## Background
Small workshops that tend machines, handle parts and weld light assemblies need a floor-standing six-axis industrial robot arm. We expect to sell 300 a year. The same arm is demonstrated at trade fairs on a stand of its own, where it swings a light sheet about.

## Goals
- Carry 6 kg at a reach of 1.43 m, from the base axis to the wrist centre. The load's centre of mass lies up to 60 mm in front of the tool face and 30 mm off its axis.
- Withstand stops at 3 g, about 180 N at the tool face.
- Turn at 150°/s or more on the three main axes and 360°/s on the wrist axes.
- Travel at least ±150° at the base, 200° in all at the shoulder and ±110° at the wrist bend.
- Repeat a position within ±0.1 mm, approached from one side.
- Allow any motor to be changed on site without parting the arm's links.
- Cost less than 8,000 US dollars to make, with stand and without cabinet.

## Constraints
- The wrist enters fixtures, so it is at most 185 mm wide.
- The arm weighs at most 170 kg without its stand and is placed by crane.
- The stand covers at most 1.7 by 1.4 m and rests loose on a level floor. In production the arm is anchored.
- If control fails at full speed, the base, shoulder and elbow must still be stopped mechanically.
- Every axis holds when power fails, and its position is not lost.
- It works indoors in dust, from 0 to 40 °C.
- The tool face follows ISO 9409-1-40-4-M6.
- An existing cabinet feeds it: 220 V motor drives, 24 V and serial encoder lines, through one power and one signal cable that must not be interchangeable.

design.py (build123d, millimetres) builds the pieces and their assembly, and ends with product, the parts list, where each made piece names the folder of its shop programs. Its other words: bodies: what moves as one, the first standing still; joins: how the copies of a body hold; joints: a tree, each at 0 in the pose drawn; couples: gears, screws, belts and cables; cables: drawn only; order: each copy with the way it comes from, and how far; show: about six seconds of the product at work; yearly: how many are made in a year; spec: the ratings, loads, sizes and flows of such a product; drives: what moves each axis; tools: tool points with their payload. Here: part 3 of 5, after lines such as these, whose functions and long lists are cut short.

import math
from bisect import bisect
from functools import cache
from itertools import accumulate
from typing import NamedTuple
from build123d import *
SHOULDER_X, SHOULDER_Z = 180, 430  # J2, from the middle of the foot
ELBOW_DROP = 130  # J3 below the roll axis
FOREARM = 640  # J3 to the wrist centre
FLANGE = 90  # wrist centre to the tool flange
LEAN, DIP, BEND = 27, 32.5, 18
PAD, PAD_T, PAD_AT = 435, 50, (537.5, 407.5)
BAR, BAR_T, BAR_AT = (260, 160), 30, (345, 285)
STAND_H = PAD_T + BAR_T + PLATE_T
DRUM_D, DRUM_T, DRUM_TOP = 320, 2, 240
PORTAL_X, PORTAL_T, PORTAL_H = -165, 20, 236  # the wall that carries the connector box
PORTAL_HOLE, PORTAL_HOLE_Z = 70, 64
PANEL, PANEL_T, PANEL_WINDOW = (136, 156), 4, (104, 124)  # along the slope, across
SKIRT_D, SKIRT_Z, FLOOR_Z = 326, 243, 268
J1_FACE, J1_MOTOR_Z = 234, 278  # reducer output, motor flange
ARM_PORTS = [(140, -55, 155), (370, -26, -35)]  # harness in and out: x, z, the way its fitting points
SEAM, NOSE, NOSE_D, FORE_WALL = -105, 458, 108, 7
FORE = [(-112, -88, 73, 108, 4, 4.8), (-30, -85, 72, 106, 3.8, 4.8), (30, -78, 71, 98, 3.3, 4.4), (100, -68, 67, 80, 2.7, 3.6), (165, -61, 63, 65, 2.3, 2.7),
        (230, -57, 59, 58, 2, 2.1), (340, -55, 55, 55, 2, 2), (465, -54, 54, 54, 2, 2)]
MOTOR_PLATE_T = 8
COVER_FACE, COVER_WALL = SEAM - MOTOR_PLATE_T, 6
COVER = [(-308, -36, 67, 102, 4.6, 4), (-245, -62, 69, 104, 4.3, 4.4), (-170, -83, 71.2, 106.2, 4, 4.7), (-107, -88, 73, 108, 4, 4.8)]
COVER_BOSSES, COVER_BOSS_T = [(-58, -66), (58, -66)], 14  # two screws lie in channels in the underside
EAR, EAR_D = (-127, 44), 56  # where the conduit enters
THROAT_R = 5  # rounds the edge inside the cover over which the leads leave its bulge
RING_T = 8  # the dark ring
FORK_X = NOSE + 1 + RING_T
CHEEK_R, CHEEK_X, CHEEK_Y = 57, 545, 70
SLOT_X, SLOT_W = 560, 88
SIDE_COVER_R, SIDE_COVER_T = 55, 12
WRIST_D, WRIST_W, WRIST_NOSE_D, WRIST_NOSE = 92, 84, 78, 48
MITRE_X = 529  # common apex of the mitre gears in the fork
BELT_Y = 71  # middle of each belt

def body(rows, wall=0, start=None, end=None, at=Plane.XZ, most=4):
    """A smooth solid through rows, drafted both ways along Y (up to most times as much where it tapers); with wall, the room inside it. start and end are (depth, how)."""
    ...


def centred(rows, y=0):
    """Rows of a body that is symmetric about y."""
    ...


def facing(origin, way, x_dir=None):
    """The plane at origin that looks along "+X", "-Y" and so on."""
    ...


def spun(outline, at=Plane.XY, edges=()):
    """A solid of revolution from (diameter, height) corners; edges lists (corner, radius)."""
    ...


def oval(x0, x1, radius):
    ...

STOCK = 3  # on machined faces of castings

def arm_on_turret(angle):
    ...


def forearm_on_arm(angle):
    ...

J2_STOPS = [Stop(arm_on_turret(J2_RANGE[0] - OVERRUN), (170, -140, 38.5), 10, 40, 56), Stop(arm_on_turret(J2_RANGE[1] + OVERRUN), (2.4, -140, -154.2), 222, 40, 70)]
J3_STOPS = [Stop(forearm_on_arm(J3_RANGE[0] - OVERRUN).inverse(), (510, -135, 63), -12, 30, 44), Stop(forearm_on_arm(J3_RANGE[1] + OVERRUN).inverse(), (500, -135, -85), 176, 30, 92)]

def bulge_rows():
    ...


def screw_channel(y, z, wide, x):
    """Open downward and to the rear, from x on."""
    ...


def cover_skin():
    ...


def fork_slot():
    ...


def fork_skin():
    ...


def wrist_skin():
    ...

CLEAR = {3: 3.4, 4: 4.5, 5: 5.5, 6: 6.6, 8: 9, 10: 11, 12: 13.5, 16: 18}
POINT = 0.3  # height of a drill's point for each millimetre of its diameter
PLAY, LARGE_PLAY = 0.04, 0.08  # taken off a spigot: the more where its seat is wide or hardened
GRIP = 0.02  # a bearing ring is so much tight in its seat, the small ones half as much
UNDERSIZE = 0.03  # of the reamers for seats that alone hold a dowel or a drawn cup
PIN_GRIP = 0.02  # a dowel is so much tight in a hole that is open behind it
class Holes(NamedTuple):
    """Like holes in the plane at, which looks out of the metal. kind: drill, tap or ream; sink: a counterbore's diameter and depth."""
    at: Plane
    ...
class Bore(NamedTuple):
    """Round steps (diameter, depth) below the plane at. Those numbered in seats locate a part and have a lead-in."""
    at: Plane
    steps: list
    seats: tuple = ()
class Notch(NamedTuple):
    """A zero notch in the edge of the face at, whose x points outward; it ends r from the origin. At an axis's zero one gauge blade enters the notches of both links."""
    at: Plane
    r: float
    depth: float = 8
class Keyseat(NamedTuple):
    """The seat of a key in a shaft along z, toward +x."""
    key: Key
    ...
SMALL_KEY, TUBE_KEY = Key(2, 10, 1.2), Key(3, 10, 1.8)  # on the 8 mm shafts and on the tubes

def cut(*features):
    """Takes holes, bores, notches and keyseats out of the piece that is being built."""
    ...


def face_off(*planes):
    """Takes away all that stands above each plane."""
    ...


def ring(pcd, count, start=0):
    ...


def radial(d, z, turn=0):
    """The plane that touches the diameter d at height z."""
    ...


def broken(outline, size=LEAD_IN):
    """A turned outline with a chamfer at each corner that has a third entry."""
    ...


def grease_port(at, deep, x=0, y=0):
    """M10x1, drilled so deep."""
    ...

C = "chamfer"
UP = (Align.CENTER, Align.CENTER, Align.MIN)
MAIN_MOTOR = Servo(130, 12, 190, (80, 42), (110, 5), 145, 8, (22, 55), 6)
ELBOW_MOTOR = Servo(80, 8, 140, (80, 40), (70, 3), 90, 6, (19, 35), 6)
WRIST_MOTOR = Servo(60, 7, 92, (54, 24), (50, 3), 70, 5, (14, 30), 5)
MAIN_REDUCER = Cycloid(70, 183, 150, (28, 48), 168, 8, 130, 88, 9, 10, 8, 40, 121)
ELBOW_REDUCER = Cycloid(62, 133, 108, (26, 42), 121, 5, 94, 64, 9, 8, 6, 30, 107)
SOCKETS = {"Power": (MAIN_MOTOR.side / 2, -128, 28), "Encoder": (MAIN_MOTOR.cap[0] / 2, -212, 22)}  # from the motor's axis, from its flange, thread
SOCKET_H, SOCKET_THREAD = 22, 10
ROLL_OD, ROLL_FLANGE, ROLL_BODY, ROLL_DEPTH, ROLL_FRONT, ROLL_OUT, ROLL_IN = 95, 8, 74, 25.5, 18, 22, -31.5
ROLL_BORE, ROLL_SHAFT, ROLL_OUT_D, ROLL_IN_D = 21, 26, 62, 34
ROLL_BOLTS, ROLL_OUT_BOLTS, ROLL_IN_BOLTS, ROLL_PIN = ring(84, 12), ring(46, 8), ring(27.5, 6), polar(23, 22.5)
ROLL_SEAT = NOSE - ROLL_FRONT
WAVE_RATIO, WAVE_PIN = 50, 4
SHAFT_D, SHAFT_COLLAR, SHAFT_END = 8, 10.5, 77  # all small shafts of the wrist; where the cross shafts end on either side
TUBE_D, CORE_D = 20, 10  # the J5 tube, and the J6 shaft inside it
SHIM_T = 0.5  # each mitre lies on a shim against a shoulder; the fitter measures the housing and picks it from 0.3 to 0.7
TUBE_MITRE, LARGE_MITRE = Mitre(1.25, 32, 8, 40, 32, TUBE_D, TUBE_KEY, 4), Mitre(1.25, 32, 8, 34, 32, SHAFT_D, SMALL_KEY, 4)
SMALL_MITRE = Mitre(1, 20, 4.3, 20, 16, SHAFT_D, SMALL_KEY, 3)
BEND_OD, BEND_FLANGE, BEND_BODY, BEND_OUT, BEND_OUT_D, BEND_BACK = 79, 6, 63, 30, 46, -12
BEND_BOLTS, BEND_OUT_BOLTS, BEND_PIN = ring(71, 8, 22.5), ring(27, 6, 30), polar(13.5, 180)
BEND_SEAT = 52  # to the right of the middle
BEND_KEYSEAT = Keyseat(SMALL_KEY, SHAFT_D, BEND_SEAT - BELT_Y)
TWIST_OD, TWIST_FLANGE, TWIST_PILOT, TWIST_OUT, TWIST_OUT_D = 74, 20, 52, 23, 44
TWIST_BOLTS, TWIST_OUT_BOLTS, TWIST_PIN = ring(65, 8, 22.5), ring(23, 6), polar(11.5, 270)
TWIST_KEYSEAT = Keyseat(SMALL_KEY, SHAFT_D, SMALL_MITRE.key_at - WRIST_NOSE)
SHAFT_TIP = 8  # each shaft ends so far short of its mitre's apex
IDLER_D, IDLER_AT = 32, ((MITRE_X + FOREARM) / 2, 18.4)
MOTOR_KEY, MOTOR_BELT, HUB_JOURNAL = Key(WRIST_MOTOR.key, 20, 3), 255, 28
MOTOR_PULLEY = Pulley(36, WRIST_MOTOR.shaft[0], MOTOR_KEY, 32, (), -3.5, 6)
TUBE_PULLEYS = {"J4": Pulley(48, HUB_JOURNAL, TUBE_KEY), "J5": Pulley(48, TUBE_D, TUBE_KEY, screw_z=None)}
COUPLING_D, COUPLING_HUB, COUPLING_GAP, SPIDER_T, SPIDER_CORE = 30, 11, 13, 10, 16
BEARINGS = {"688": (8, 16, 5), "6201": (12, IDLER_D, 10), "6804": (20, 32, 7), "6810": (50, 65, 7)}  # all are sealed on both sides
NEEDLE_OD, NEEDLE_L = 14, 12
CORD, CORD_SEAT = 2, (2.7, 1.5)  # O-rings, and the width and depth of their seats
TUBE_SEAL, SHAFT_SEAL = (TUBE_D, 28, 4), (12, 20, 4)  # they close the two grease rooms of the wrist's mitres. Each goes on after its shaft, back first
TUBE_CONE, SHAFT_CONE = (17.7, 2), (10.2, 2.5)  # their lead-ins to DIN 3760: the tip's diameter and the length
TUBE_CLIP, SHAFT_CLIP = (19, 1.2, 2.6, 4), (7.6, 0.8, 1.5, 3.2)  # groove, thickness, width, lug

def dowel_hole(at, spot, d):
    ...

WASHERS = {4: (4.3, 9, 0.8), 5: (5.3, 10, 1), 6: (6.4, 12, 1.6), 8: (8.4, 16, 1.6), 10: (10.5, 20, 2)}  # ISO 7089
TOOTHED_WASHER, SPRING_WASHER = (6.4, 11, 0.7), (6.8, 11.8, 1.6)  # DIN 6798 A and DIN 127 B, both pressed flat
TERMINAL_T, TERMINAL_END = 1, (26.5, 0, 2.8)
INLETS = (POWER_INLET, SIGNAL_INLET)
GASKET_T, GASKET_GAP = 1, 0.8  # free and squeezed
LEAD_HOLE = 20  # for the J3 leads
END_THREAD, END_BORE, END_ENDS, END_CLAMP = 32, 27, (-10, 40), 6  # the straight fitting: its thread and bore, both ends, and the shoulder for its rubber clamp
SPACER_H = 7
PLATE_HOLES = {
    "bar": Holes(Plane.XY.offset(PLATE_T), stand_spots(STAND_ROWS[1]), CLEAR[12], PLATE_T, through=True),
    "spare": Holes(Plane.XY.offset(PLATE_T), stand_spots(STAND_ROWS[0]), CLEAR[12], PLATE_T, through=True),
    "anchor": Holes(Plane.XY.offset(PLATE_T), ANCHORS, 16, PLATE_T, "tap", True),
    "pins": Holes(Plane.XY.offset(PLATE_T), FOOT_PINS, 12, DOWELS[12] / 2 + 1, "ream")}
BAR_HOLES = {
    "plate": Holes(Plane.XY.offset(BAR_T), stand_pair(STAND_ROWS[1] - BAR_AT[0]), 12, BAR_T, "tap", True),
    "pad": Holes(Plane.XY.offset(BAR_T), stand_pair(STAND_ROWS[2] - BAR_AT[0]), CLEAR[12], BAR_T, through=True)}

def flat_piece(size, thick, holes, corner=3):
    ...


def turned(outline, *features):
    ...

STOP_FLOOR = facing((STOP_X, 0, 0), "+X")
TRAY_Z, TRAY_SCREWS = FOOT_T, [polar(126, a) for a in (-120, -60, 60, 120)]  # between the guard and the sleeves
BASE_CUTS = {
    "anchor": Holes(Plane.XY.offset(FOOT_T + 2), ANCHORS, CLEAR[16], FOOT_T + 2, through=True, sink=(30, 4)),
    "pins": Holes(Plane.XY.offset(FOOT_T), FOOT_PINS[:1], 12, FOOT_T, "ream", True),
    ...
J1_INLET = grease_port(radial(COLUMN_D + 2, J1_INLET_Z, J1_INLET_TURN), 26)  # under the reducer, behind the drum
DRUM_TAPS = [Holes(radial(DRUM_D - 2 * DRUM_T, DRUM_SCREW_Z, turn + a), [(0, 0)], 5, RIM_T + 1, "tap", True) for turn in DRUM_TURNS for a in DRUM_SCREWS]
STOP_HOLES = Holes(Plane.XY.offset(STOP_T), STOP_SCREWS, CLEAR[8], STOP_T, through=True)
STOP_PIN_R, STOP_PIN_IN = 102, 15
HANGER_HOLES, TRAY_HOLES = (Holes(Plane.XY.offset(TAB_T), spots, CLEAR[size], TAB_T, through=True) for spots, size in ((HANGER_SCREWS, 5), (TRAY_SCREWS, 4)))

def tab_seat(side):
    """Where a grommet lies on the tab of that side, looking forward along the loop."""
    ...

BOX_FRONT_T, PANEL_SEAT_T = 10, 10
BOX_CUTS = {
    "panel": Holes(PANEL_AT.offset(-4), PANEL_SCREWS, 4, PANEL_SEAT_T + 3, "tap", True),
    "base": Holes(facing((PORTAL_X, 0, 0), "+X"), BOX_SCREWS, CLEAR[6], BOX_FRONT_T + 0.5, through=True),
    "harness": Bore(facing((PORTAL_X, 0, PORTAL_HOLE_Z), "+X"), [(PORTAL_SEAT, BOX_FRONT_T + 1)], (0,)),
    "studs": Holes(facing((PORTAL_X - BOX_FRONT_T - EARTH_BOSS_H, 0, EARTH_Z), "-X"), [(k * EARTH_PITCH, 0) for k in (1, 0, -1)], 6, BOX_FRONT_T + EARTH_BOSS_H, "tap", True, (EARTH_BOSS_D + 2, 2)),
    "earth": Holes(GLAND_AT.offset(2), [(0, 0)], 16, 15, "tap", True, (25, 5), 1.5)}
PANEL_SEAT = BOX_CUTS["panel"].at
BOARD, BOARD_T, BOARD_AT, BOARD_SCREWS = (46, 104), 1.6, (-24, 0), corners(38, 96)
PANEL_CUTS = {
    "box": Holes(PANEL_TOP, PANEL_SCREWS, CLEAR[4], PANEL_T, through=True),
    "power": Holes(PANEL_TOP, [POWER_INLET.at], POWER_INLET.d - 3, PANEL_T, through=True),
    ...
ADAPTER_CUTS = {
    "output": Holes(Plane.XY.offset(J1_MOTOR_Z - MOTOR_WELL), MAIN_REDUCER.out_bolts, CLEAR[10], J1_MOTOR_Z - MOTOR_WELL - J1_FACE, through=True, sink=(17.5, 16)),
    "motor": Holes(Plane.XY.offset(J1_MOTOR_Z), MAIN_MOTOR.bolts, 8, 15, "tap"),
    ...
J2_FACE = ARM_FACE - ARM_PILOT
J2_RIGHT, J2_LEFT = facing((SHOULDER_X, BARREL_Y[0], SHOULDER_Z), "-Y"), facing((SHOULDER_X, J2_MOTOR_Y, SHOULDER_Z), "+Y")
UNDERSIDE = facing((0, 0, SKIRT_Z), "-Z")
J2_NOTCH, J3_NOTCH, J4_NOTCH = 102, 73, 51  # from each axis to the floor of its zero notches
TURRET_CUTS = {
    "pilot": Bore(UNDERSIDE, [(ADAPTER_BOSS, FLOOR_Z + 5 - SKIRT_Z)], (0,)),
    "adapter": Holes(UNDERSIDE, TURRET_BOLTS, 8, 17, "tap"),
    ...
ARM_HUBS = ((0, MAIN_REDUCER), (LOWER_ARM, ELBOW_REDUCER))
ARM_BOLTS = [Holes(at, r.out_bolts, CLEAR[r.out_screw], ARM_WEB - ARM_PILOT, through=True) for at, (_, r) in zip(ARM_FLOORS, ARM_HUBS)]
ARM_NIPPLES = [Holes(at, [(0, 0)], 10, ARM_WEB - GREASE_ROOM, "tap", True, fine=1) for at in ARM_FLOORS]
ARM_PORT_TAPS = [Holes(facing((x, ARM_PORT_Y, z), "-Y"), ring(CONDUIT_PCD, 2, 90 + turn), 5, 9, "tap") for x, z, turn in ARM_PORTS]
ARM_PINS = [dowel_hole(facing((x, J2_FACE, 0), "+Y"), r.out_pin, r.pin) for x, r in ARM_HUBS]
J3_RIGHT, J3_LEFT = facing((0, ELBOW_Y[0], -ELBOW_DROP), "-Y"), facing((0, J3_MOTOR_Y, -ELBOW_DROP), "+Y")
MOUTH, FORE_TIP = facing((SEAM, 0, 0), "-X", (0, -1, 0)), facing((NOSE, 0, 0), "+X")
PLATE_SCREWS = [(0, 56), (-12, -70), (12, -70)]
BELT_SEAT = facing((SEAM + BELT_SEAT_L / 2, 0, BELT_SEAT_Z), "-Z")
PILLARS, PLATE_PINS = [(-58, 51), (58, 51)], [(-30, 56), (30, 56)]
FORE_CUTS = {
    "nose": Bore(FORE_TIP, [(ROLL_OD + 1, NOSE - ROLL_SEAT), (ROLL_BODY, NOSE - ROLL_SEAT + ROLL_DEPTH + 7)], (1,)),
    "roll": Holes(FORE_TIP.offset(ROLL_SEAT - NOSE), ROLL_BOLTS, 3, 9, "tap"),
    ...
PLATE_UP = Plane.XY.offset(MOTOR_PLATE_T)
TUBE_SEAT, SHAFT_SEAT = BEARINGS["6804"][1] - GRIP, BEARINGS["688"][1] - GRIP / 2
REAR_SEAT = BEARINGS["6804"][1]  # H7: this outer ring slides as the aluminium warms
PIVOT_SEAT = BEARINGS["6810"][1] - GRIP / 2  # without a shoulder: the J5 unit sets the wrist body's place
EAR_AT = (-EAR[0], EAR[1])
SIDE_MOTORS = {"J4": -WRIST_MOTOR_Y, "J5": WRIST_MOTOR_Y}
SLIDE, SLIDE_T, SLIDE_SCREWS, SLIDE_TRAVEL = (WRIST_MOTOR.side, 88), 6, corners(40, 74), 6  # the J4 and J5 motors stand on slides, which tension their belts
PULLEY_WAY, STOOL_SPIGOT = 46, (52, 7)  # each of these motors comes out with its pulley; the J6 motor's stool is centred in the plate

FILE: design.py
MOTOR_PLATE_CUTS = {
    "housing": Holes(PLATE_UP, PLATE_SCREWS + PILLARS, CLEAR[6], MOTOR_PLATE_T, through=True),
    "pins": Holes(PLATE_UP, PLATE_PINS, 6, MOTOR_PLATE_T, "ream", True),
    "stool": Holes(PLATE_UP, WRIST_MOTOR.bolts, 5, MOTOR_PLATE_T, "tap", True),
    "slides": Holes(PLATE_UP, [(x + a, b) for x in SIDE_MOTORS.values() for a, b in SLIDE_SCREWS], 5, MOTOR_PLATE_T, "tap", True),
    "pulleys": Holes(PLATE_UP, [(x, 0) for x in SIDE_MOTORS.values()], PULLEY_WAY, MOTOR_PLATE_T, through=True),
    "cover": Holes(PLATE_UP, COVER_BOSSES, 5, MOTOR_PLATE_T, "tap", True),
    "leads": Holes(PLATE_UP, [(0, -46)], LEAD_HOLE, MOTOR_PLATE_T, through=True),
    "conduit": Holes(PLATE_UP, [EAR_AT], END_THREAD, MOTOR_PLATE_T, "tap", True, fine=1.5),
    "middle": Bore(PLATE_UP, [(STOOL_SPIGOT[0], MOTOR_PLATE_T)], (0,))}


def motor_plate_outline():
    """Arcs along the forearm's mouth, and an ear for the conduit."""
    _, z0, z1, half, below, above = FORE[0]

    def rim(degrees):
        c, s = math.cos(math.radians(degrees)), math.sin(math.radians(degrees))
        a, b, n = half - 0.5, (z1 - z0) / 2 - 0.8, above if s > 0 else below
        r = (abs(c / a) ** n + abs(s / b) ** n) ** (-1 / n)
        return round(r * c, 1), round((z0 + z1) / 2 + r * s, 1)

    marks = (-14, 14, 28, 46, 66, 114, 134, 152, 166, 194, 208, 226, 246, 294, 314, 332, 346)
    with BuildSketch() as outline:
        with BuildLine():
            for a, b in zip(marks, marks[1:]):
                ThreePointArc(rim(a), rim((a + b) / 2), rim(b))
        make_face()
        with Locations((EAR_AT[0] - 16, EAR_AT[1])):
            SlotCenterToCenter(32, EAR_D - 1)
    return outline.sketch


def make_motor_plate():
    with BuildPart() as plate:
        extrude(motor_plate_outline(), amount=MOTOR_PLATE_T, dir=(0, 0, 1))
        cut(*MOTOR_PLATE_CUTS.values())
    return plate.part


def slotted_plate(size, thick, middle, spots, screw, travel, turn, *features):
    """A plate about middle with a slot for a screw at each spot."""
    with BuildPart() as plate:
        with BuildSketch():
            with Locations(middle):
                RectangleRounded(*size, 4)
            with Locations(*spots):
                SlotCenterToCenter(travel, CLEAR[screw], rotation=turn, mode=Mode.SUBTRACT)
        extrude(amount=thick)
        cut(*features)
    return plate.part


SLIDE_CUTS = {
    "motor": Holes(Plane.XY.offset(SLIDE_T), [(0, 0)], WRIST_MOTOR.spigot[0] + 0.3, SLIDE_T, through=True),
    "screws": Holes(Plane.XY.offset(SLIDE_T), WRIST_MOTOR.bolts, 5, SLIDE_T, "tap", True)}


def make_motor_slide():
    return slotted_plate(SLIDE, SLIDE_T, (0, 0), SLIDE_SCREWS, 5, SLIDE_TRAVEL, 0, *SLIDE_CUTS.values())


STOOL_H = 60  # sets the J6 motor back for its coupling. One bore centres the motor, another carries the J5 tube's rear bearing, which is free to slide in it
STOOL_TOP = Plane.XY.offset(STOOL_H)
STOOL_CUTS = {
    "bearing": Bore(facing((0, 0, -STOOL_SPIGOT[1]), "-Z"), [(REAR_SEAT, STOOL_H + STOOL_SPIGOT[1])], (0,)),
    "motor": Bore(STOOL_TOP, [(WRIST_MOTOR.spigot[0], 4)], (0,)),
    "screws": Holes(STOOL_TOP, WRIST_MOTOR.bolts, CLEAR[5], STOOL_H, through=True)}


def make_motor_stool():
    d, long = STOOL_SPIGOT
    with BuildPart() as stool:
        Box(WRIST_MOTOR.side, WRIST_MOTOR.side, STOOL_H, align=UP)
        add(spun(broken([(0, -long), (d - PLAY, -long, C), (d - PLAY, 0), (0, 0)])))
        cut(*STOOL_CUTS.values())
    return stool.part


COVER_END = COVER[0][0]
PILLAR_BOSS = 13  # inside the cover
PILLAR_L = COVER_FACE - COVER_END - PILLAR_BOSS - 1.5  # short of the cast bosses, so that the screws clamp the cover on its rim
PILLAR_AF = 10
PILLAR_TAP = Holes(Plane.XY.offset(PILLAR_L), [(0, 0)], 5, 15, "tap")
PILLAR = broken([(0, -20), (6, -20, C), (6, -2.5), (4.5, -2.5), (4.5, 0), (PILLAR_AF + 2, 0), (PILLAR_AF + 2, PILLAR_L), (0, PILLAR_L)], 0.7)


def make_cover_pillar():
    with BuildPart() as pillar:
        add(spun(PILLAR))
        with BuildSketch(Plane.XY.offset(-20)):
            RegularPolygon(PILLAR_AF / 2, 6, major_radius=False)
        extrude(amount=PILLAR_L + 20, mode=Mode.INTERSECT)
        cut(PILLAR_TAP)
    return pillar.part


COVER_RIM = facing((COVER_FACE, 0, 0), "+X")
COVER_CUTS = {
    "pillars": Holes(facing((COVER_END - 1, 0, 0), "-X", (0, -1, 0)), PILLARS, CLEAR[5], PILLAR_BOSS + 2, through=True, sink=(12, 3)),
    "bosses": Holes(facing((COVER_FACE - COVER_BOSS_T, 0, 0), "-X", (0, -1, 0)), COVER_BOSSES, CLEAR[5], COVER_BOSS_T, through=True)}

@cache
def cover_room():
    with BuildPart() as room:
        add(body(centred(COVER), COVER_WALL, start=(12, "flat"), most=1))
        add(body(bulge_rows(), COVER_WALL, start=(36, "dome"), most=1))
        fillet(room.edges(Select.NEW).sort_by(Axis.X)[0], THROAT_R)
        add([screw_channel(y, z, 22, COVER_FACE + 10) for y, z in COVER_BOSSES], mode=Mode.SUBTRACT)
        for y, z in PILLARS:
            with BuildSketch(facing((COVER_END + PILLAR_BOSS, y, z + 10), "-X")):
                SlotCenterToCenter(20, 18, rotation=90)
            extrude(amount=PILLAR_BOSS, taper=-3, mode=Mode.SUBTRACT)
    return room.part


def make_rear_cover():
    with BuildPart() as cover:
        add(cover_skin())
        add(cover_room(), mode=Mode.SUBTRACT)
        face_off(COVER_RIM)
        cut(*COVER_CUTS.values())
    return cover.part


# ================================================================ drives in the forearm: each lies along z, which is the forearm's X.
OUTER_D, OUTER_BORE, SLEEVE_D = 35, 26, 47  # the J4 tube, of aluminium so that its motor has little to speed up, and the sleeves on its ends
HUB_BEARING = NOSE + 16  # rear face of the J5 tube's front bearing, which locates it
TUBE_TAIL = 4  # behind its rear bearing, which lies between two circlips
TUBE_ENDS = (COVER_FACE - TUBE_TAIL, MITRE_X - SMALL_MITRE.back - SHIM_T)
PULLEY_W, REAR_CLIP = TUBE_PULLEYS["J5"].wide, COVER_FACE + BEARINGS["6804"][2]
BELT_X = {"J4": SEAM + 21, "J5": REAR_CLIP + TUBE_CLIP[1] + PULLEY_W / 2}
TUBE_CLIPS = (REAR_CLIP, BELT_X["J5"] + PULLEY_W / 2, HUB_BEARING - TUBE_CLIP[1], HUB_BEARING + 7, COVER_FACE - TUBE_CLIP[1])  # rear faces of its five circlips
MOTOR_PULLEY_X, COUPLING_X = SEAM + MOTOR_PULLEY.wide / 2, COVER_FACE - STOOL_H + WRIST_MOTOR.shaft[1]  # the latter: the end of the J6 motor's shaft
HUB_SHOULDER = BELT_X["J4"] + PULLEY_W / 2
HUB_SEAT = HUB_SHOULDER + 3
OUTER_ENDS = (HUB_SEAT + 7, ROLL_SEAT + ROLL_IN - 10)
J4_HUB = broken([(22, HUB_SHOULDER - PULLEY_W), (HUB_JOURNAL - GRIP, HUB_SHOULDER - PULLEY_W, C), (HUB_JOURNAL - GRIP, HUB_SHOULDER), (SLEEVE_D, HUB_SHOULDER, C), (SLEEVE_D, OUTER_ENDS[0] + 20, C),
                 (OUTER_D, OUTER_ENDS[0] + 20, C), (OUTER_D, OUTER_ENDS[0]), (TUBE_SEAT, OUTER_ENDS[0], C), (TUBE_SEAT, HUB_SEAT), (29, HUB_SEAT), (29, HUB_SEAT - 1), (22, HUB_SEAT - 1)])
HUB_KEYSEAT = Keyseat(TUBE_KEY, HUB_JOURNAL, BELT_X["J4"])
CUP_X = ROLL_SEAT + ROLL_IN
J4_CUP = broken([(22, CUP_X), (22, CUP_X - 4), (OUTER_D - 1, CUP_X - 4), (OUTER_D - 1, OUTER_ENDS[1]), (OUTER_D, OUTER_ENDS[1]), (OUTER_D, OUTER_ENDS[1] - 20, C), (SLEEVE_D, OUTER_ENDS[1] - 20, C),
                 (SLEEVE_D, CUP_X + 3, C), (ROLL_IN_D, CUP_X + 3, C), (ROLL_IN_D, CUP_X)])
CUP_BOLTS = Holes(Plane.XY.offset(CUP_X), ROLL_IN_BOLTS, CLEAR[3], 4, through=True)
DOG_X, DOG_TURNS = (OUTER_ENDS[0] + 12, OUTER_ENDS[1] - 12), (0, 90)  # set screws in the sleeves bottom in dimples in the tube
SLEEVE_TAPS = [[Holes(radial(SLEEVE_D, z, turn), [(0, 0)], 5, 7, "tap", True) for turn in DOG_TURNS] for z in DOG_X]
DOG_HOLES = [Holes(radial(OUTER_D, z, turn), [(0, 0)], 5.1, 1) for z in DOG_X for turn in DOG_TURNS]
DOG_TIP = OUTER_D / 2 - 1.4


def make_j4_hub():
    return turned(J4_HUB, HUB_KEYSEAT, *SLEEVE_TAPS[0])


def make_j4_cup():
    return turned(J4_CUP, CUP_BOLTS, *SLEEVE_TAPS[1])


OUTER_STOCK, OUTER_SEAT = 36, 22  # the drawn tube, and how far its ends are turned
J4_TUBE = broken([(OUTER_BORE, OUTER_ENDS[0]), (OUTER_D - LARGE_PLAY, OUTER_ENDS[0], C), (OUTER_D - LARGE_PLAY, OUTER_ENDS[0] + OUTER_SEAT), (OUTER_STOCK, OUTER_ENDS[0] + OUTER_SEAT),
                  (OUTER_STOCK, OUTER_ENDS[1] - OUTER_SEAT), (OUTER_D - LARGE_PLAY, OUTER_ENDS[1] - OUTER_SEAT), (OUTER_D - LARGE_PLAY, OUTER_ENDS[1], C), (OUTER_BORE, OUTER_ENDS[1])])


def make_j4_tube():
    return turned(J4_TUBE, *DOG_HOLES)


def grooves(d, clip, places):
    """Outline corners of circlip grooves; each is 0.1 wider than its clip."""
    return [corner for z in places for corner in ((d, z - 0.05), (clip[0], z - 0.05), (clip[0], z + clip[1] + 0.05), (d, z + clip[1] + 0.05))]


# The J6 shaft runs in a ball bearing at each end of the J5 tube, the front one locating it, and in two sealed needle bearings between them. It whirls above 6900 rpm and runs at 5000.
TUBE_WAY, NEEDLE_D, NEEDLE_DRILL, NEEDLE_WAY, NEEDLE_DEEP = 12, NEEDLE_OD - UNDERSIZE, 13.5, 14.5, 91  # as drawn; the needle seats, their drill, and the way to them with its depth
NEEDLE_END = NEEDLE_DEEP + NEEDLE_L + 1


def tube_bore(end, way):
    """The corners inside one end of the J5 tube, from that end on."""
    steps = [(SHAFT_SEAT, 0, C), (SHAFT_SEAT, 5), (NEEDLE_WAY, 5), (NEEDLE_WAY, NEEDLE_DEEP), (NEEDLE_D, NEEDLE_DEEP + POINT * (NEEDLE_WAY - NEEDLE_D)), (NEEDLE_D, NEEDLE_END),
             (NEEDLE_DRILL, NEEDLE_END), (NEEDLE_DRILL, NEEDLE_END + 1), (TUBE_WAY, NEEDLE_END + 1 + POINT * (NEEDLE_DRILL - TUBE_WAY))]
    return [(d, end + way * depth, *marked) for d, depth, *marked in steps]


J5_TUBE = broken([(TUBE_D, TUBE_ENDS[0], C), *grooves(TUBE_D, TUBE_CLIP, sorted(TUBE_CLIPS)), (TUBE_D, TUBE_ENDS[1] - TUBE_CONE[1]), (TUBE_CONE[0], TUBE_ENDS[1]),
                  *tube_bore(TUBE_ENDS[1], -1), *tube_bore(TUBE_ENDS[0], 1)[::-1]], 0.3)
TUBE_KEYSEATS = [Keyseat(TUBE_KEY, TUBE_D, z) for z in (BELT_X["J5"], MITRE_X - TUBE_MITRE.key_at)]
TUBE_SHIM_X = max(TUBE_CLIPS) + TUBE_CLIP[1]
SPACER_D, SPACER_L = 26, MITRE_X - TUBE_MITRE.back - TUBE_SHIM_X - SHIM_T
MITRE_SPACER = broken([(TUBE_D + 0.1, 0, C), (SPACER_D, 0, C), (SPACER_D, SPACER_L, C), (TUBE_D + 0.1, SPACER_L, C)], 0.3)


def make_j5_tube():
    return turned(J5_TUBE, *TUBE_KEYSEATS)


def make_mitre_spacer():
    return turned(MITRE_SPACER)


CORE_ENDS, CORE_STEPS = (COUPLING_X + COUPLING_GAP, MITRE_X - SHAFT_TIP), (TUBE_ENDS[0] + 6, TUBE_ENDS[1] - 5)  # the rear step stands 1 off its bearing
J6_SHAFT = broken([(0, CORE_ENDS[0]), (SHAFT_D, CORE_ENDS[0], C), (SHAFT_D, CORE_STEPS[0]), (CORE_D, CORE_STEPS[0], C), (CORE_D, CORE_STEPS[1], C), (SHAFT_D, CORE_STEPS[1]),
                   (SHAFT_D, CORE_ENDS[1], C), (0, CORE_ENDS[1])], 0.3)
CORE_KEYSEATS = [Keyseat(SMALL_KEY, SHAFT_D, z) for z in (CORE_ENDS[0] + COUPLING_HUB / 2 + 0.5, MITRE_X - SMALL_MITRE.key_at)]


def make_j6_shaft():
    return turned(J6_SHAFT, *CORE_KEYSEATS)


# ================================================================ wrist
RING_X, HUB_D, HUB_TOP = NOSE + 1, 60, HUB_BEARING + 7
FORK_BOLTS = [(42 * math.sin(math.radians(a)), side * 42 * math.cos(math.radians(a))) for a in (-35, 0, 35) for side in (-1, 1)]
ROLL_FACE, FORK_PIN = ROLL_SEAT + ROLL_OUT, (42, 0)  # the J4 output stands 3 into the ring
SEAL_X, RING_BORE, CLIP_ROOM = ROLL_FACE + 2, 23, 29.5  # the seal is pressed in from the front, through the bearing's seat, against a shoulder
SEAL_MOUTH = SEAL_X + TUBE_SEAL[2] + 0.5  # a cone leads the seal in
WRIST_RING = broken([(CLIP_ROOM, SEAL_MOUTH + 2), (TUBE_SEAL[1], SEAL_MOUTH), (TUBE_SEAL[1], SEAL_X), (RING_BORE, SEAL_X), (RING_BORE, ROLL_FACE), (ROLL_OUT_D, ROLL_FACE), (ROLL_OUT_D, RING_X, C),
                     (NOSE_D - 1, RING_X, C), (NOSE_D - 1, FORK_X, C), (HUB_D - PLAY, FORK_X), (HUB_D - PLAY, HUB_TOP, C), (TUBE_SEAT, HUB_TOP, C), (TUBE_SEAT, HUB_BEARING), (CLIP_ROOM, HUB_BEARING)])
RING_CUTS = {
    "output": Holes(Plane.XY.offset(HUB_TOP), ROLL_OUT_BOLTS, CLEAR[4], HUB_TOP - ROLL_FACE, through=True),
    "output pin": dowel_hole(facing((*ROLL_PIN, ROLL_FACE), "-Z"), (0, 0), WAVE_PIN),
    "fork": Holes(Plane.XY.offset(FORK_X), FORK_BOLTS, 5, RING_T, "tap", True),
    "fork pin": Holes(Plane.XY.offset(FORK_X), [FORK_PIN], 6 - PIN_GRIP, RING_T, "ream", True),
    "zero": Notch(facing((0, 0, FORK_X), "+Z", (0, 1, 0)), J4_NOTCH, RING_T)}
CAP_D, CAP_BORE, CAP_T = 58, 28.5, 3
CAP_HOLES = Holes(Plane.XY.offset(CAP_T), ROLL_OUT_BOLTS, CLEAR[4], CAP_T, through=True)


def make_wrist_ring():
    return turned(WRIST_RING, *RING_CUTS.values())


def make_bearing_cap():
    return turned([(CAP_BORE, 0), (CAP_D, 0), (CAP_D, CAP_T), (CAP_BORE, CAP_T)], CAP_HOLES)


POCKET_R, POCKET_Y = 46, 56  # for the belts
CARTRIDGE_D, CARTRIDGE_FLANGE, CARTRIDGE_BOLTS = 43, 58, ring(51, 4, 45)
CARTRIDGE_END, SHAFT_BEARINGS = 36, (42, 58)  # inner faces of each cross shaft's housing and of its two bearings, from the middle
PIVOT_BEARING = 48
IDLER_SLIDE, IDLER_SLIDE_T, IDLER_SCREWS, IDLER_TRAVEL = (20, 62), 5, [(0, -6), (0, -24)], 6  # its screws from the line between the pulleys
COVER_SCREW_R = 50.5
COVER_SCREWS = [(x + COVER_SCREW_R * math.cos(math.radians(a)), COVER_SCREW_R * math.sin(math.radians(a))) for x, angles in ((CHEEK_X, (100, 180, 260)), (FOREARM, (80, 0, -80))) for a in angles]
FORK_BACK = facing((FORK_X, 0, 0), "-X")
SIDES = {"left": "+Y", "right": "-Y"}


def cheek(side, y, x=0):
    """The plane y from the middle on that side of the wrist, looking outward."""
    return facing((x, y if side == "left" else -y, 0), SIDES[side])


FORK_CUTS = {
    "neck": Bore(FORK_BACK, [(HUB_D, 24), (46, MITRE_X + 22 - FORK_X)], (0,)),
    "ring": Holes(facing((SLOT_X, 0, 0), "+X"), FORK_BOLTS, CLEAR[5], SLOT_X - FORK_X, through=True, sink=(10, SLOT_X - FORK_X - 18)),
    **{f"{side} cartridge": Bore(cheek(side, POCKET_Y, MITRE_X), [(CARTRIDGE_D, POCKET_Y - 8)], (0,)) for side in SIDES},
    **{f"{side} flange": Holes(cheek(side, POCKET_Y, MITRE_X), CARTRIDGE_BOLTS, 3, 8, "tap") for side in SIDES},
    **{f"{side} idler": Holes(cheek(side, POCKET_Y, IDLER_AT[0]), IDLER_SCREWS, 4, 8, "tap", spare=2) for side in SIDES},
    **{f"{side} cover": Holes(cheek(side, CHEEK_Y), COVER_SCREWS, 3, 8, "tap") for side in SIDES},
    "left pivot": Bore(cheek("left", POCKET_Y, FOREARM), [(PIVOT_SEAT, POCKET_Y - SLOT_W / 2 + 1)], (0,)),
    "right pivot": Bore(cheek("right", POCKET_Y, FOREARM), [(BEND_OD + 1, POCKET_Y - BEND_SEAT), (BEND_BODY, POCKET_Y - SLOT_W / 2 + 1)], (1,)),
    "right reducer": Holes(cheek("right", BEND_SEAT, FOREARM), BEND_BOLTS, 4, BEND_SEAT - SLOT_W / 2, "tap", True),
    "pin": dowel_hole(FORK_BACK, FORK_PIN, 6),
    "zero": Notch(facing((FOREARM + CHEEK_R + 2, 0, 0), "+X"), -BEND_SEAT, 4.5)}  # in the tip of the right cheek
# Each room of mitres has two plugged ports, at its two ends: grease goes in at one through a nipple, and out at the other
FORK_PORTS = [grease_port(Plane(Rot(-58, 0, 0) * facing((FORK_X + 17, 0, -NOSE_D / 2), "-Z").location), 26), grease_port(facing((CHEEK_X, 12, -CHEEK_R - 1.5), "-Z"), 42)]


def make_fork():
    with BuildPart() as fork:
        add(fork_skin())
        add(fork_slot(), mode=Mode.SUBTRACT)
        face_off(FORK_BACK, *[cheek(side, CHEEK_Y) for side in SIDES])
        for side in SIDES:
            extrude(cheek(side, POCKET_Y) * oval(CHEEK_X, FOREARM, POCKET_R), amount=20, mode=Mode.SUBTRACT)
        cut(*FORK_CUTS.values(), *FORK_PORTS)
    return fork.part


SIDE_COVER_EDGE, SIDE_COVER_SKIN = 3, 3
SIDE_COVER_HOLES = Holes(Plane.XY.offset(SIDE_COVER_T), COVER_SCREWS, CLEAR[3], SIDE_COVER_T, through=True, sink=(6, 3))


def make_side_cover():
    with BuildPart() as cover:
        extrude(oval(CHEEK_X, FOREARM, SIDE_COVER_R), amount=SIDE_COVER_T)
        fillet(cover.faces().sort_by(Axis.Z)[-1].edges(), SIDE_COVER_EDGE)
        extrude(oval(CHEEK_X, FOREARM, POCKET_R - 1), amount=SIDE_COVER_T - SIDE_COVER_SKIN, mode=Mode.SUBTRACT)
        cut(SIDE_COVER_HOLES)
    return cover.part


# Cartridges, the pivot sleeve and the cross shafts lie along z, measured outward from the middle of the wrist.
def bearing_seats():
    near, far = SHAFT_BEARINGS
    return [(SHAFT_SEAT, far + 5, C), (SHAFT_SEAT, far), (12.5, far), (12.5, near + 5), (SHAFT_SEAT, near + 5), (SHAFT_SEAT, SEAL_BACK, C), (SHAFT_SEAL[1], SEAL_BACK), (SHAFT_SEAL[1], CARTRIDGE_END, C)]


NOSE_TOP, SEAL_BACK = SHAFT_BEARINGS[1] + 5, SHAFT_BEARINGS[0] - 1  # the seal lies between the gear and both bearings
CARTRIDGE = broken([(CARTRIDGE_D - PLAY, CARTRIDGE_END, C), (CARTRIDGE_D - PLAY, POCKET_Y), (CARTRIDGE_FLANGE, POCKET_Y), (CARTRIDGE_FLANGE, POCKET_Y + 4, C), (24, POCKET_Y + 4), (24, NOSE_TOP, C), *bearing_seats()])
CARTRIDGE_HOLES = Holes(Plane.XY.offset(POCKET_Y + 4), CARTRIDGE_BOLTS, CLEAR[3], 4, through=True)
SLEEVE_PILOT, SLEEVE_BOLTS, SLEEVE_LIP = 36, ring(43, 6, 30), PIVOT_BEARING + 7
PIVOT_SLEEVE = broken([(SLEEVE_PILOT - PLAY, CARTRIDGE_END, C), (SLEEVE_PILOT - PLAY, WRIST_W / 2), (50 + GRIP, WRIST_W / 2, C), (50 + GRIP, SLEEVE_LIP), (54, SLEEVE_LIP), (54, SLEEVE_LIP + 3, C),
                       (24, SLEEVE_LIP + 3), (24, NOSE_TOP, C), *bearing_seats()])
SLEEVE_HOLES = Holes(Plane.XY.offset(SLEEVE_LIP + 3), SLEEVE_BOLTS, CLEAR[3], SLEEVE_LIP + 3 - WRIST_W / 2, through=True)
SHAFT_CLIP_Z = NOSE_TOP + SHIM_T  # a shim keeps the circlip's lugs off the bearing's outer ring


def cross_shaft_outline(gear):
    """Its collar passes the gear's thrust on to the inner bearing and carries the seal, whose lip clears the gear's keyseat by 2 all round and then climbs a cone."""
    back, collar, land, (tip, cone) = gear.back + SHIM_T, SHAFT_BEARINGS[0], SHAFT_SEAL[0], SHAFT_CONE
    return broken([(0, SHAFT_TIP), (SHAFT_D, SHAFT_TIP, C), (SHAFT_D, back), (tip, back), (land, back + cone), (land, SEAL_BACK), (SHAFT_COLLAR, SEAL_BACK), (SHAFT_COLLAR, collar), (SHAFT_D, collar),
                   *grooves(SHAFT_D, SHAFT_CLIP, [SHAFT_CLIP_Z]), (SHAFT_D, SHAFT_END, C), (0, SHAFT_END)])


def cross_shaft_keyseats(gear):
    return [Keyseat(SMALL_KEY, SHAFT_D, z) for z in (gear.key_at, BELT_Y)]


IDLER_LOW, IDLER_FIT, IDLER_PEG = BELT_Y - BEARINGS["6201"][2] / 2, BEARINGS["6201"][0] + GRIP / 2, 10
IDLER_TOP, IDLER_FOOT = 2 * BELT_Y - IDLER_LOW, POCKET_Y + IDLER_SLIDE_T
IDLER_POST = broken([(0, POCKET_Y + 0.2), (IDLER_PEG + 2 * GRIP, POCKET_Y + 0.2, C), (IDLER_PEG + 2 * GRIP, IDLER_FOOT), (17, IDLER_FOOT, C), (17, IDLER_LOW, C), (IDLER_FIT, IDLER_LOW),
                     (IDLER_FIT, IDLER_TOP, C), (0, IDLER_TOP)])
IDLER_HOLE = Holes(Plane.XY.offset(IDLER_SLIDE_T), [(0, IDLER_AT[1])], IDLER_PEG, IDLER_SLIDE_T, "ream", True)


def make_idler_post():
    return turned(IDLER_POST)


def make_idler_slide():
    return slotted_plate(IDLER_SLIDE, IDLER_SLIDE_T, (0, -2), IDLER_SCREWS, 4, IDLER_TRAVEL, 90, IDLER_HOLE)


def make_gear_cartridge():
    return turned(CARTRIDGE, CARTRIDGE_HOLES)


def make_pivot_sleeve():
    return turned(PIVOT_SLEEVE, SLEEVE_HOLES)


def make_cross_shaft():
    return turned(cross_shaft_outline(SMALL_MITRE), *cross_shaft_keyseats(SMALL_MITRE))


def make_bend_shaft():
    return turned(cross_shaft_outline(LARGE_MITRE), *cross_shaft_keyseats(LARGE_MITRE))


BEND_FACE, BEND_WEB = BEND_SEAT - BEND_OUT, 5
WRIST_FRONT = facing((WRIST_NOSE, 0, 0), "+X")
WRIST_CUTS = {
    "right": Bore(cheek("right", WRIST_W / 2), [(BEND_BODY + 2, WRIST_W / 2 - BEND_FACE - 3), (BEND_OUT_D, WRIST_W / 2 - BEND_FACE)], (1,)),
    "output": Holes(cheek("right", BEND_FACE), BEND_OUT_BOLTS, CLEAR[5], BEND_WEB, through=True),
    "left": Bore(cheek("left", WRIST_W / 2), [(SLEEVE_PILOT, WRIST_W / 2 + BEND_FACE - BEND_WEB)], (0,)),
    "sleeve": Holes(cheek("left", WRIST_W / 2), SLEEVE_BOLTS, 3, 10, "tap"),
    "nose": Bore(WRIST_FRONT, [(TWIST_PILOT, 13), (31, WRIST_NOSE - 8)], (0,)),
    "twist": Holes(WRIST_FRONT, TWIST_BOLTS, 3, 8, "tap"),
    "pin": Holes(cheek("right", BEND_FACE), [BEND_PIN], WAVE_PIN - PIN_GRIP, BEND_WEB, "ream", True),
    "zero": Notch(facing(WRIST_FRONT.origin, "+X", (0, -1, 0)), TWIST_OD / 2)}  # serves J5 and J6
WRIST_PORTS = [grease_port(facing((0, 20, -WRIST_D / 2), "-Z"), 30), grease_port(facing((-WRIST_D / 2, -8, 0), "-X"), 30)]


def make_wrist_body():
    with BuildPart() as wrist:
        add(wrist_skin())
        face_off(WRIST_FRONT, *[cheek(side, WRIST_W / 2) for side in SIDES])
        cut(*WRIST_CUTS.values(), *WRIST_PORTS)
    return wrist.part


# ISO 9409-1-40-4-M6: four M6 and a 6 H7 pin hole on a circle of 40, spigot 50 h8, recess 25 H7. Along z from the wrist centre.
TWIST_FACE, FLANGE_D, FLANGE_BOLTS, FLANGE_PIN = WRIST_NOSE + TWIST_OUT, 56, ring(40, 4, 45), [(0, 20)]
TOOL_FLANGE = broken([(0, TWIST_FACE), (TWIST_OUT_D, TWIST_FACE), (TWIST_OUT_D, TWIST_FACE - 2, C), (FLANGE_D, TWIST_FACE - 2, C), (FLANGE_D, FLANGE - 6, C), (50, FLANGE - 6), (50, FLANGE, C),
                      (25, FLANGE, C), (25, FLANGE - 6), (0, FLANGE - 6)])
FLANGE_CUTS = {
    "tool": Holes(Plane.XY.offset(FLANGE), FLANGE_BOLTS, 6, 13, "tap"),
    "pin": Holes(Plane.XY.offset(FLANGE), FLANGE_PIN, 6, 10, "ream"),
    "output": Holes(Plane.XY.offset(FLANGE), TWIST_OUT_BOLTS, CLEAR[4], FLANGE - TWIST_FACE, through=True, sink=(7.5, 10))}  # they leave six lands of the recess
OUTPUT_PIN = dowel_hole(facing((*TWIST_PIN, TWIST_FACE), "-Z"), (0, 0), WAVE_PIN)
FLANGE_NOTCH = Notch(facing((0, 0, FLANGE - 6), "+Z", (-1, 0, 0)), 25.5, FLANGE - 4 - TWIST_FACE)


def make_tool_flange():
    return turned(TOOL_FLANGE, *FLANGE_CUTS.values(), OUTPUT_PIN, FLANGE_NOTCH)


# ================================================================ the show tool: a bar, a finger and a sheet
TOOL_DISC_T, TOOL_BAR, TOOL_BAR_T, TOOL_REACH = 12, (228, 40), 10, 196
FINGER, FINGER_T, SHEET, SHEET_T, SHEET_AT = (200, 40), 12, (206, 176), 2, 168
TOOL_DISC = broken([(0, FLANGE - 2.5), (25 - PLAY, FLANGE - 2.5, C), (25 - PLAY, FLANGE), (54, FLANGE, C), (54, FLANGE + TOOL_DISC_T, C), (0, FLANGE + TOOL_DISC_T)])
DISC_CUTS = {
    "screws": Holes(Plane.XY.offset(FLANGE + TOOL_DISC_T), FLANGE_BOLTS, CLEAR[6], TOOL_DISC_T, through=True),
    "pin": Holes(Plane.XY.offset(FLANGE + TOOL_DISC_T), FLANGE_PIN, 6, TOOL_DISC_T, "ream", True)}
BAR_MID = TOOL_REACH + FINGER_T / 2 + 2 - TOOL_BAR[0] / 2  # from the J6 axis
FINGER_SCREWS, SHEET_SCREWS = (-11, 11), (143, 183)
TOOL_BAR_HOLES = {
    "flange": Holes(Plane.XY.offset(TOOL_BAR_T), [(x - BAR_MID, y) for x, y in FLANGE_BOLTS], CLEAR[6], TOOL_BAR_T, through=True),
    "finger": Holes(Plane.XY.offset(TOOL_BAR_T), [(TOOL_REACH - BAR_MID, y) for y in FINGER_SCREWS], CLEAR[5], TOOL_BAR_T, through=True)}
FINGER_HOLES = {
    "bar": Holes(facing((-FINGER[0] / 2, 0, FINGER_T / 2), "-X"), [(y, 0) for y in FINGER_SCREWS], 5, 12, "tap"),
    "spare": Holes(Plane.XY.offset(FINGER_T), [(50 - FINGER[0] / 2, 0)], CLEAR[8], FINGER_T, through=True),
    "sheet": Holes(Plane.XY.offset(FINGER_T), [(x - FINGER[0] / 2, 0) for x in SHEET_SCREWS], 5, FINGER_T, "tap", True)}
SHEET_HOLES = {"screws": Holes(Plane.XY.offset(SHEET_T), [(x - SHEET_AT, 0) for x in SHEET_SCREWS], CLEAR[5], SHEET_T, through=True)}


def make_tool_disc():
    return turned(TOOL_DISC, *DISC_CUTS.values())


def make_tool_bar():
    return flat_piece(TOOL_BAR, TOOL_BAR_T, TOOL_BAR_HOLES)


def make_tool_finger():
    with BuildPart() as finger:
        Box(*FINGER, FINGER_T, align=UP)
        cut(*FINGER_HOLES.values())
    return finger.part


def make_tool_sheet():
    return flat_piece(SHEET, SHEET_T, SHEET_HOLES)


# ================================================================ where things lie
OVER = Rot(180, 0, 0)
ROBOT = Location((0, 0, STAND_H), (0, 0, 180))
ARM_AT = ROBOT * arm_on_turret(-LEAN)
FORE_AT = ARM_AT * forearm_on_arm(LEAN + DIP)
WRIST_AT = FORE_AT * Pos(FOREARM, 0, 0) * Rot(0, BEND, 0)
ALONG = facing((0, 0, 0), "+X").location
AXIAL, TOOL_AT = FORE_AT * ALONG, WRIST_AT * ALONG
QUARTERS = [Rot(0, 0, 0), Rot(0, 0, 180)]
BAR_PLACES = [turn * Pos(BAR_AT[0], side * BAR_AT[1], PAD_T) for turn in QUARTERS for side in (1, -1)]
PAD_PLACES = [turn * place for turn in QUARTERS for place in (Pos(*PAD_AT, 0), Pos(PAD_AT[0], -PAD_AT[1], PAD_T) * OVER)]
STAND_AT = Pos(0, 0, PAD_T + BAR_T)
STOP_AT = ROBOT * STOP_FLOOR.location
TRAY_AT, HANGER_AT = ROBOT * Pos(0, 0, TRAY_Z), ROBOT * UNDERSIDE.location
LOOP_GROMMETS = [at * tab_seat(side) for at in (TRAY_AT, HANGER_AT) for side in (1, -1)]
PANEL_PLACE = ROBOT * PANEL_SEAT.offset(GASKET_GAP).location
BOARD_PLACE = PANEL_PLACE * Pos(*BOARD_AT, -SPACER_H) * OVER
INLET_PLACES = [PANEL_PLACE * Pos(*inlet.at, PANEL_T + GASKET_GAP) for inlet in INLETS]
UNDER = Pos(0, 0, -(GASKET_T + GASKET_GAP) / 2)  # a gasket gives to both faces
INLET_PLUGS = [at * Pos(0, 0, SOCKET_H - SOCKET_THREAD) * Rot(0, 0, turn) for at, turn in zip(INLET_PLACES, (130, 165))]
J1_AT, J2_AT = ROBOT * Pos(0, 0, J1_FACE), ROBOT * facing((SHOULDER_X, J2_FACE, SHOULDER_Z), "-Y").location
J3_AT = FORE_AT * facing((0, J2_FACE, -ELBOW_DROP), "-Y").location
ARM_OUTPUTS = [ARM_AT * facing((x, J2_FACE, 0), "-Y").location for x, _ in ARM_HUBS]
MAIN_MOTORS = [ROBOT * facing((0, 0, J1_MOTOR_Z), "-Z", (-1, 0, 0)).location, ROBOT * facing(J2_LEFT.origin, "-Y", (0, 0, -1)).location]
J3_MOTOR = FORE_AT * facing(J3_LEFT.origin, "-Y", (-1, 0, 0)).location
PLUGS = {kind: [motor * facing((x + SOCKET_H - SOCKET_THREAD, 0, z), "+X").location * Rot(0, 0, turn) for motor, turn in zip(MAIN_MOTORS, turns)]
         for (kind, (x, z, _)), turns in zip(SOCKETS.items(), ((0, 180), (30, 180)))}
ELBOW_FITTINGS = [ARM_AT * port.at.location * Rot(0, 0, turn) for port, (_, _, turn) in zip(ARM_PORT_TAPS, ARM_PORTS)]
TOWER_FITTING = ROBOT * TURRET_CUTS["conduit"].at.location
ROLL_AT, PLATE_AT, BELT_COVER_AT = AXIAL * Pos(0, 0, ROLL_SEAT), FORE_AT * MOUTH.location, FORE_AT * BELT_SEAT.location
EAR_FITTING = PLATE_AT * Pos(*EAR_AT) * OVER
SLIDES = [PLATE_AT * Pos(x, 0, MOTOR_PLATE_T) for x in SIDE_MOTORS.values()]
CORE_AT = AXIAL * Rot(0, 0, 90)
WRIST_ROTORS = [*(AXIAL * Pos(-x, 0, COVER_FACE - SLIDE_T) for x in SIDE_MOTORS.values()), CORE_AT * Pos(0, 0, COVER_FACE - STOOL_H)]
WRIST_MOTORS = [*(at * Rot(0, 0, 90) for at in WRIST_ROTORS[:2]), WRIST_ROTORS[2]]
MOTOR_PULLEYS = [AXIAL * Pos(-x, 0, MOTOR_PULLEY_X) for x in SIDE_MOTORS.values()]
MOTOR_BELTS = [AXIAL * Pos(0, 0, BELT_X[joint]) * turn for joint, turn in zip(SIDE_MOTORS, QUARTERS)]
MOTOR_HUB, SHAFT_HUB = CORE_AT * Pos(0, 0, COUPLING_X), CORE_AT * Pos(0, 0, CORE_ENDS[0]) * OVER
CARTRIDGES = [FORE_AT * cheek(side, 0, MITRE_X).location for side in ("right", "left")]
PIVOT_AT = WRIST_AT * cheek("left", 0).location
CROSS_GEARS = (LARGE_MITRE, SMALL_MITRE, SMALL_MITRE)
CROSS_SHAFTS = [at * Rot(0, 0, 180 / gear.teeth) for at, gear in zip((*CARTRIDGES, PIVOT_AT), CROSS_GEARS)]
BEND_AT, BEND_OUT_AT = FORE_AT * cheek("right", BEND_SEAT, FOREARM).location * OVER, WRIST_AT * cheek("right", BEND_SEAT).location * OVER
TWIST_AT = TOOL_AT * Pos(0, 0, WRIST_NOSE)
APEX = AXIAL * Pos(0, 0, MITRE_X)
SMALL_MITRES = [CORE_AT * Pos(0, 0, MITRE_X), CROSS_SHAFTS[1] * OVER, CROSS_SHAFTS[2] * OVER, TOOL_AT * OVER]
PULLEYS = [*(at * Pos(0, 0, BELT_Y) for at in CROSS_SHAFTS), BEND_AT * Pos(0, 0, BEND_SEAT - BELT_Y) * OVER]
SMALL_BEARINGS = [*(at * Pos(0, 0, z) for at in CROSS_SHAFTS for z in SHAFT_BEARINGS), *(AXIAL * Pos(0, 0, z) for z in (TUBE_ENDS[0], CORE_STEPS[1]))]
TUBE_BEARINGS = [AXIAL * Pos(0, 0, z) for z in (COVER_FACE, HUB_SEAT, HUB_BEARING)]
NEEDLES = [AXIAL * Pos(0, 0, z) for z in (TUBE_ENDS[0] + NEEDLE_DEEP + 0.5, TUBE_ENDS[1] - NEEDLE_END + 0.5)]
SHIMS = [*(at * Pos(0, 0, z) for at, gear in zip(CROSS_SHAFTS, CROSS_GEARS) for z in (gear.back, NOSE_TOP)), AXIAL * Pos(0, 0, TUBE_ENDS[1]), TOOL_AT * Pos(0, 0, SMALL_MITRE.back)]

SMALL_KEYS = [*(at * seat.at.location for at, gear in zip(CROSS_SHAFTS, CROSS_GEARS) for seat in cross_shaft_keyseats(gear)), *(CORE_AT * seat.at.location for seat in CORE_KEYSEATS),
              BEND_AT * BEND_KEYSEAT.at.location, TWIST_AT * TWIST_KEYSEAT.at.location]
TUBE_KEYS = [AXIAL * seat.at.location for seat in (*TUBE_KEYSEATS, HUB_KEYSEAT)]
SIDE_COVERS = [FORE_AT * cheek(side, CHEEK_Y).location for side in ("right", "left")]
IDLERS = [FORE_AT * cheek(side, 0).location * Pos(*IDLER_AT) for side in ("right", "left")]
IDLER_SLIDES = [at * Pos(0, -IDLER_AT[1], POCKET_Y) for at in IDLERS]
IDLER_BEARINGS = [at * Pos(0, 0, IDLER_LOW) for at in IDLERS]
SEATED = Pos(0, 0, -CORD_SEAT[1] / 2)  # an O-ring gives to both faces
PORTAL_CLAMP = ROBOT * facing((PORTAL_X, 0, PORTAL_HOLE_Z), "-X", (0, -1, 0)).location
EARTH_STUDS = [*(ROBOT * seat * Rot(0, 0, turn) for seat, turn in zip(BOX_CUTS["studs"].seats(), (0, -90, 180))), PANEL_PLACE * Pos(*PANEL_CUTS["earth"].spots[0]) * Rot(0, 180, 0)]
TERMINALS, EARTH_WASHERS, EARTH_SPRINGS, EARTH_HEADS = ([at * Pos(0, 0, z) for at in EARTH_STUDS] for z in accumulate((TOOTHED_WASHER[2], TERMINAL_T, WASHERS[6][2], SPRING_WASHER[2])))
LEAD_BUSHES = [PLATE_AT * MOTOR_PLATE_CUTS["leads"].seats()[0], FORE_AT * FORE_CUTS["leads"].seats(-STOCK)[0]]
NIPPLES = [ROBOT * J1_INLET.at.location, *(ARM_AT * port.at.location for port in ARM_NIPPLES)]
VENTS = [ROBOT * ADAPTER_CUTS["vent"].seats()[0], ROBOT * TURRET_CUTS["vent"].seats()[0], FORE_AT * FORE_CUTS["vent"].seats(-1.5)[0], ROBOT * ADAPTER_CUTS["vent way"].seats(-0.5)[0],
         *(FORE_AT * port.seats(-1)[0] for port in FORK_PORTS), *(WRIST_AT * port.seats(-1)[0] for port in WRIST_PORTS)]
MAIN_DOWELS = [ROBOT * ADAPTER_CUTS["pin"].seats()[0], ARM_AT * ARM_PINS[0].seats()[0]]
SIX_DOWELS = [*(PLATE_AT * Pos(x, y) for x, y in PLATE_PINS), TOOL_AT * Pos(*FLANGE_PIN[0], FLANGE - 2), ARM_AT * ARM_PINS[1].seats()[0], AXIAL * RING_CUTS["fork pin"].seats()[0]]
WRIST_DOWELS = [AXIAL * RING_CUTS["output pin"].seats()[0], WRIST_AT * WRIST_CUTS["pin"].seats()[0], TOOL_AT * OUTPUT_PIN.seats()[0]]
BUFFERS = {"J2": [ROBOT * stop.seat for stop in J2_STOPS], "J3": [FORE_AT * stop.seat for stop in J3_STOPS]}
TOOL_BAR_AT = TOOL_AT * Rot(0, 0, -90) * Pos(BAR_MID, 0, FLANGE + TOOL_DISC_T)
FINGER_AT = TOOL_BAR_AT * Pos(TOOL_REACH - BAR_MID + FINGER_T / 2, 0, TOOL_BAR_T + FINGER[0] / 2) * Rot(0, -90, 0)
SHEET_PLACE = FINGER_AT * Pos(SHEET_AT - FINGER[0] / 2, 0, FINGER_T)


def on(frames, holes, lift=0):
    """The places of the screws in these holes, on each frame."""
    return [frame * seat for frame in (frames if isinstance(frames, list) else [frames]) for seat in holes.seats(lift)]


def grub(frame, z, tip, long, turn=0):
    """The place of a set screw whose point is tip from the axis."""
    return [frame * radial(2 * (tip + long), z, turn).location]


def motor_bolts(frame, m):
    return [frame * Pos(x, y, -m.flange) * OVER for x, y in m.bolts]


def thickness(r):
    return r.flange[1] - r.flange[0]


SMALL_KEY_TOP = SMALL_KEY.top(SHAFT_D)
SLIDE_WASHERS = [at * Pos(x, y, SLIDE_T) for at in SLIDES for x, y in SLIDE_SCREWS]
IDLER_WASHERS = [at * Pos(x, y, IDLER_SLIDE_T) for at in IDLER_SLIDES for x, y in IDLER_SCREWS]
SCREWS = {  # name: size, body, places. Keys carry the torque; the set screws over them only keep the hubs from sliding off
    "Pad screw": ("ISO4762 M12x55", "stand", on(BAR_PLACES, BAR_HOLES["pad"])),
    "Stand screw": ("ISO4762 M12x50", "stand", on(STAND_AT, PLATE_HOLES["bar"])),
    "Anchor screw": ("ISO4762 M16x40", "stand", on(ROBOT, BASE_CUTS["anchor"])),
    "Stop screw": ("ISO7380 M8x25", "stand", on(STOP_AT, STOP_HOLES)),
    "Tray screw": ("ISO7380 M4x10", "stand", on(TRAY_AT, TRAY_HOLES)),
    "Drum screw": ("ISO7380 M5x8", "stand", [at for tap in DRUM_TAPS for at in on(ROBOT, tap, DRUM_T)]),
    "Box screw": ("ISO4762 M6x20", "stand", on(ROBOT, BASE_CUTS["box"], BOX_FRONT_T)),
    "Earth screw": ("ISO4762 M6x16", "stand", EARTH_HEADS[:3]),
    "Panel earth screw": ("ISO4762 M6x10", "stand", EARTH_HEADS[3:]),
    "Panel screw": ("ISO4762 M4x12", "stand", on(PANEL_PLACE, PANEL_CUTS["box"])),
    "Socket screw": ("ISO4762 M3x8", "stand", on(PANEL_PLACE, PANEL_CUTS["sockets"], 3 + GASKET_GAP)),
    "Board screw": ("ISO4762 M3x12", "stand", [BOARD_PLACE * Pos(x, y, BOARD_T) for x, y in BOARD_SCREWS]),
    "J1 case screw": ("ISO4762 M8x35", "stand", on(ROBOT, BASE_CUTS["case"], thickness(MAIN_REDUCER))),
    "J1 output screw": ("ISO4762 M10x40", "turret", on(ROBOT, ADAPTER_CUTS["output"])),
    "Turret screw": ("ISO4762 M8x20", "turret", on(ROBOT, ADAPTER_CUTS["turret"])),
    "Hanger screw": ("ISO7380 M5x12", "turret", on(HANGER_AT, HANGER_HOLES)),
    "Stop pin screw": ("ISO4762 M8x20", "turret", [ROBOT * Pos(-STOP_PIN_R, 0, FLOOR_Z)]),
    "J1 motor screw": ("ISO4762 M8x25", "turret", motor_bolts(MAIN_MOTORS[0], MAIN_MOTOR)),
    "J1 gear screw": ("ISO4762 M6x20", "J1 rotor", [MAIN_MOTORS[0] * Pos(0, 0, MAIN_MOTOR.shaft[1] + 8)]),
    "J2 case screw": ("ISO4762 M8x35", "turret", on(ROBOT, TURRET_CUTS["case"], thickness(MAIN_REDUCER))),
    "J2 motor screw": ("ISO4762 M8x25", "turret", motor_bolts(MAIN_MOTORS[1], MAIN_MOTOR)),
    "J2 gear screw": ("ISO4762 M6x20", "J2 rotor", [MAIN_MOTORS[1] * Pos(0, 0, MAIN_MOTOR.shaft[1] + 8)]),
    "J2 output screw": ("ISO4762 M10x35", "lower arm", on(ARM_AT, ARM_BOLTS[0], WASHERS[10][2])),
    "J3 output screw": ("ISO4762 M8x35", "lower arm", on(ARM_AT, ARM_BOLTS[1], WASHERS[8][2])),
    "Conduit screw": ("ISO4762 M5x12", "lower arm", [at for port in ARM_PORT_TAPS for at in on(ARM_AT, port, 5)]),
    "Tower port screw": ("ISO4762 M5x12", "turret", on(ROBOT, TURRET_CUTS["conduit"], 5)),
    "J3 case screw": ("ISO4762 M5x25", "forearm", on(FORE_AT, FORE_CUTS["case"], thickness(ELBOW_REDUCER))),
    "J3 motor screw": ("ISO4762 M6x20", "forearm", motor_bolts(J3_MOTOR, ELBOW_MOTOR)),
    "J3 gear screw": ("ISO4762 M6x20", "J3 rotor", [J3_MOTOR * Pos(0, 0, ELBOW_MOTOR.shaft[1] + 8)]),
    "J4 case screw": ("ISO4762 M3x16", "forearm", on(FORE_AT, FORE_CUTS["roll"], ROLL_FLANGE)),
    "Cup screw": ("ISO4762 M3x8", "J4 tube", [AXIAL * Pos(x, y, CUP_X - CUP_BOLTS.depth) * OVER for x, y in ROLL_IN_BOLTS]),
    "Dog screw": ("ISO4026 M5x8", "J4 tube", [at for z in DOG_X for turn in DOG_TURNS for at in grub(AXIAL, z, DOG_TIP, 8, turn)]),
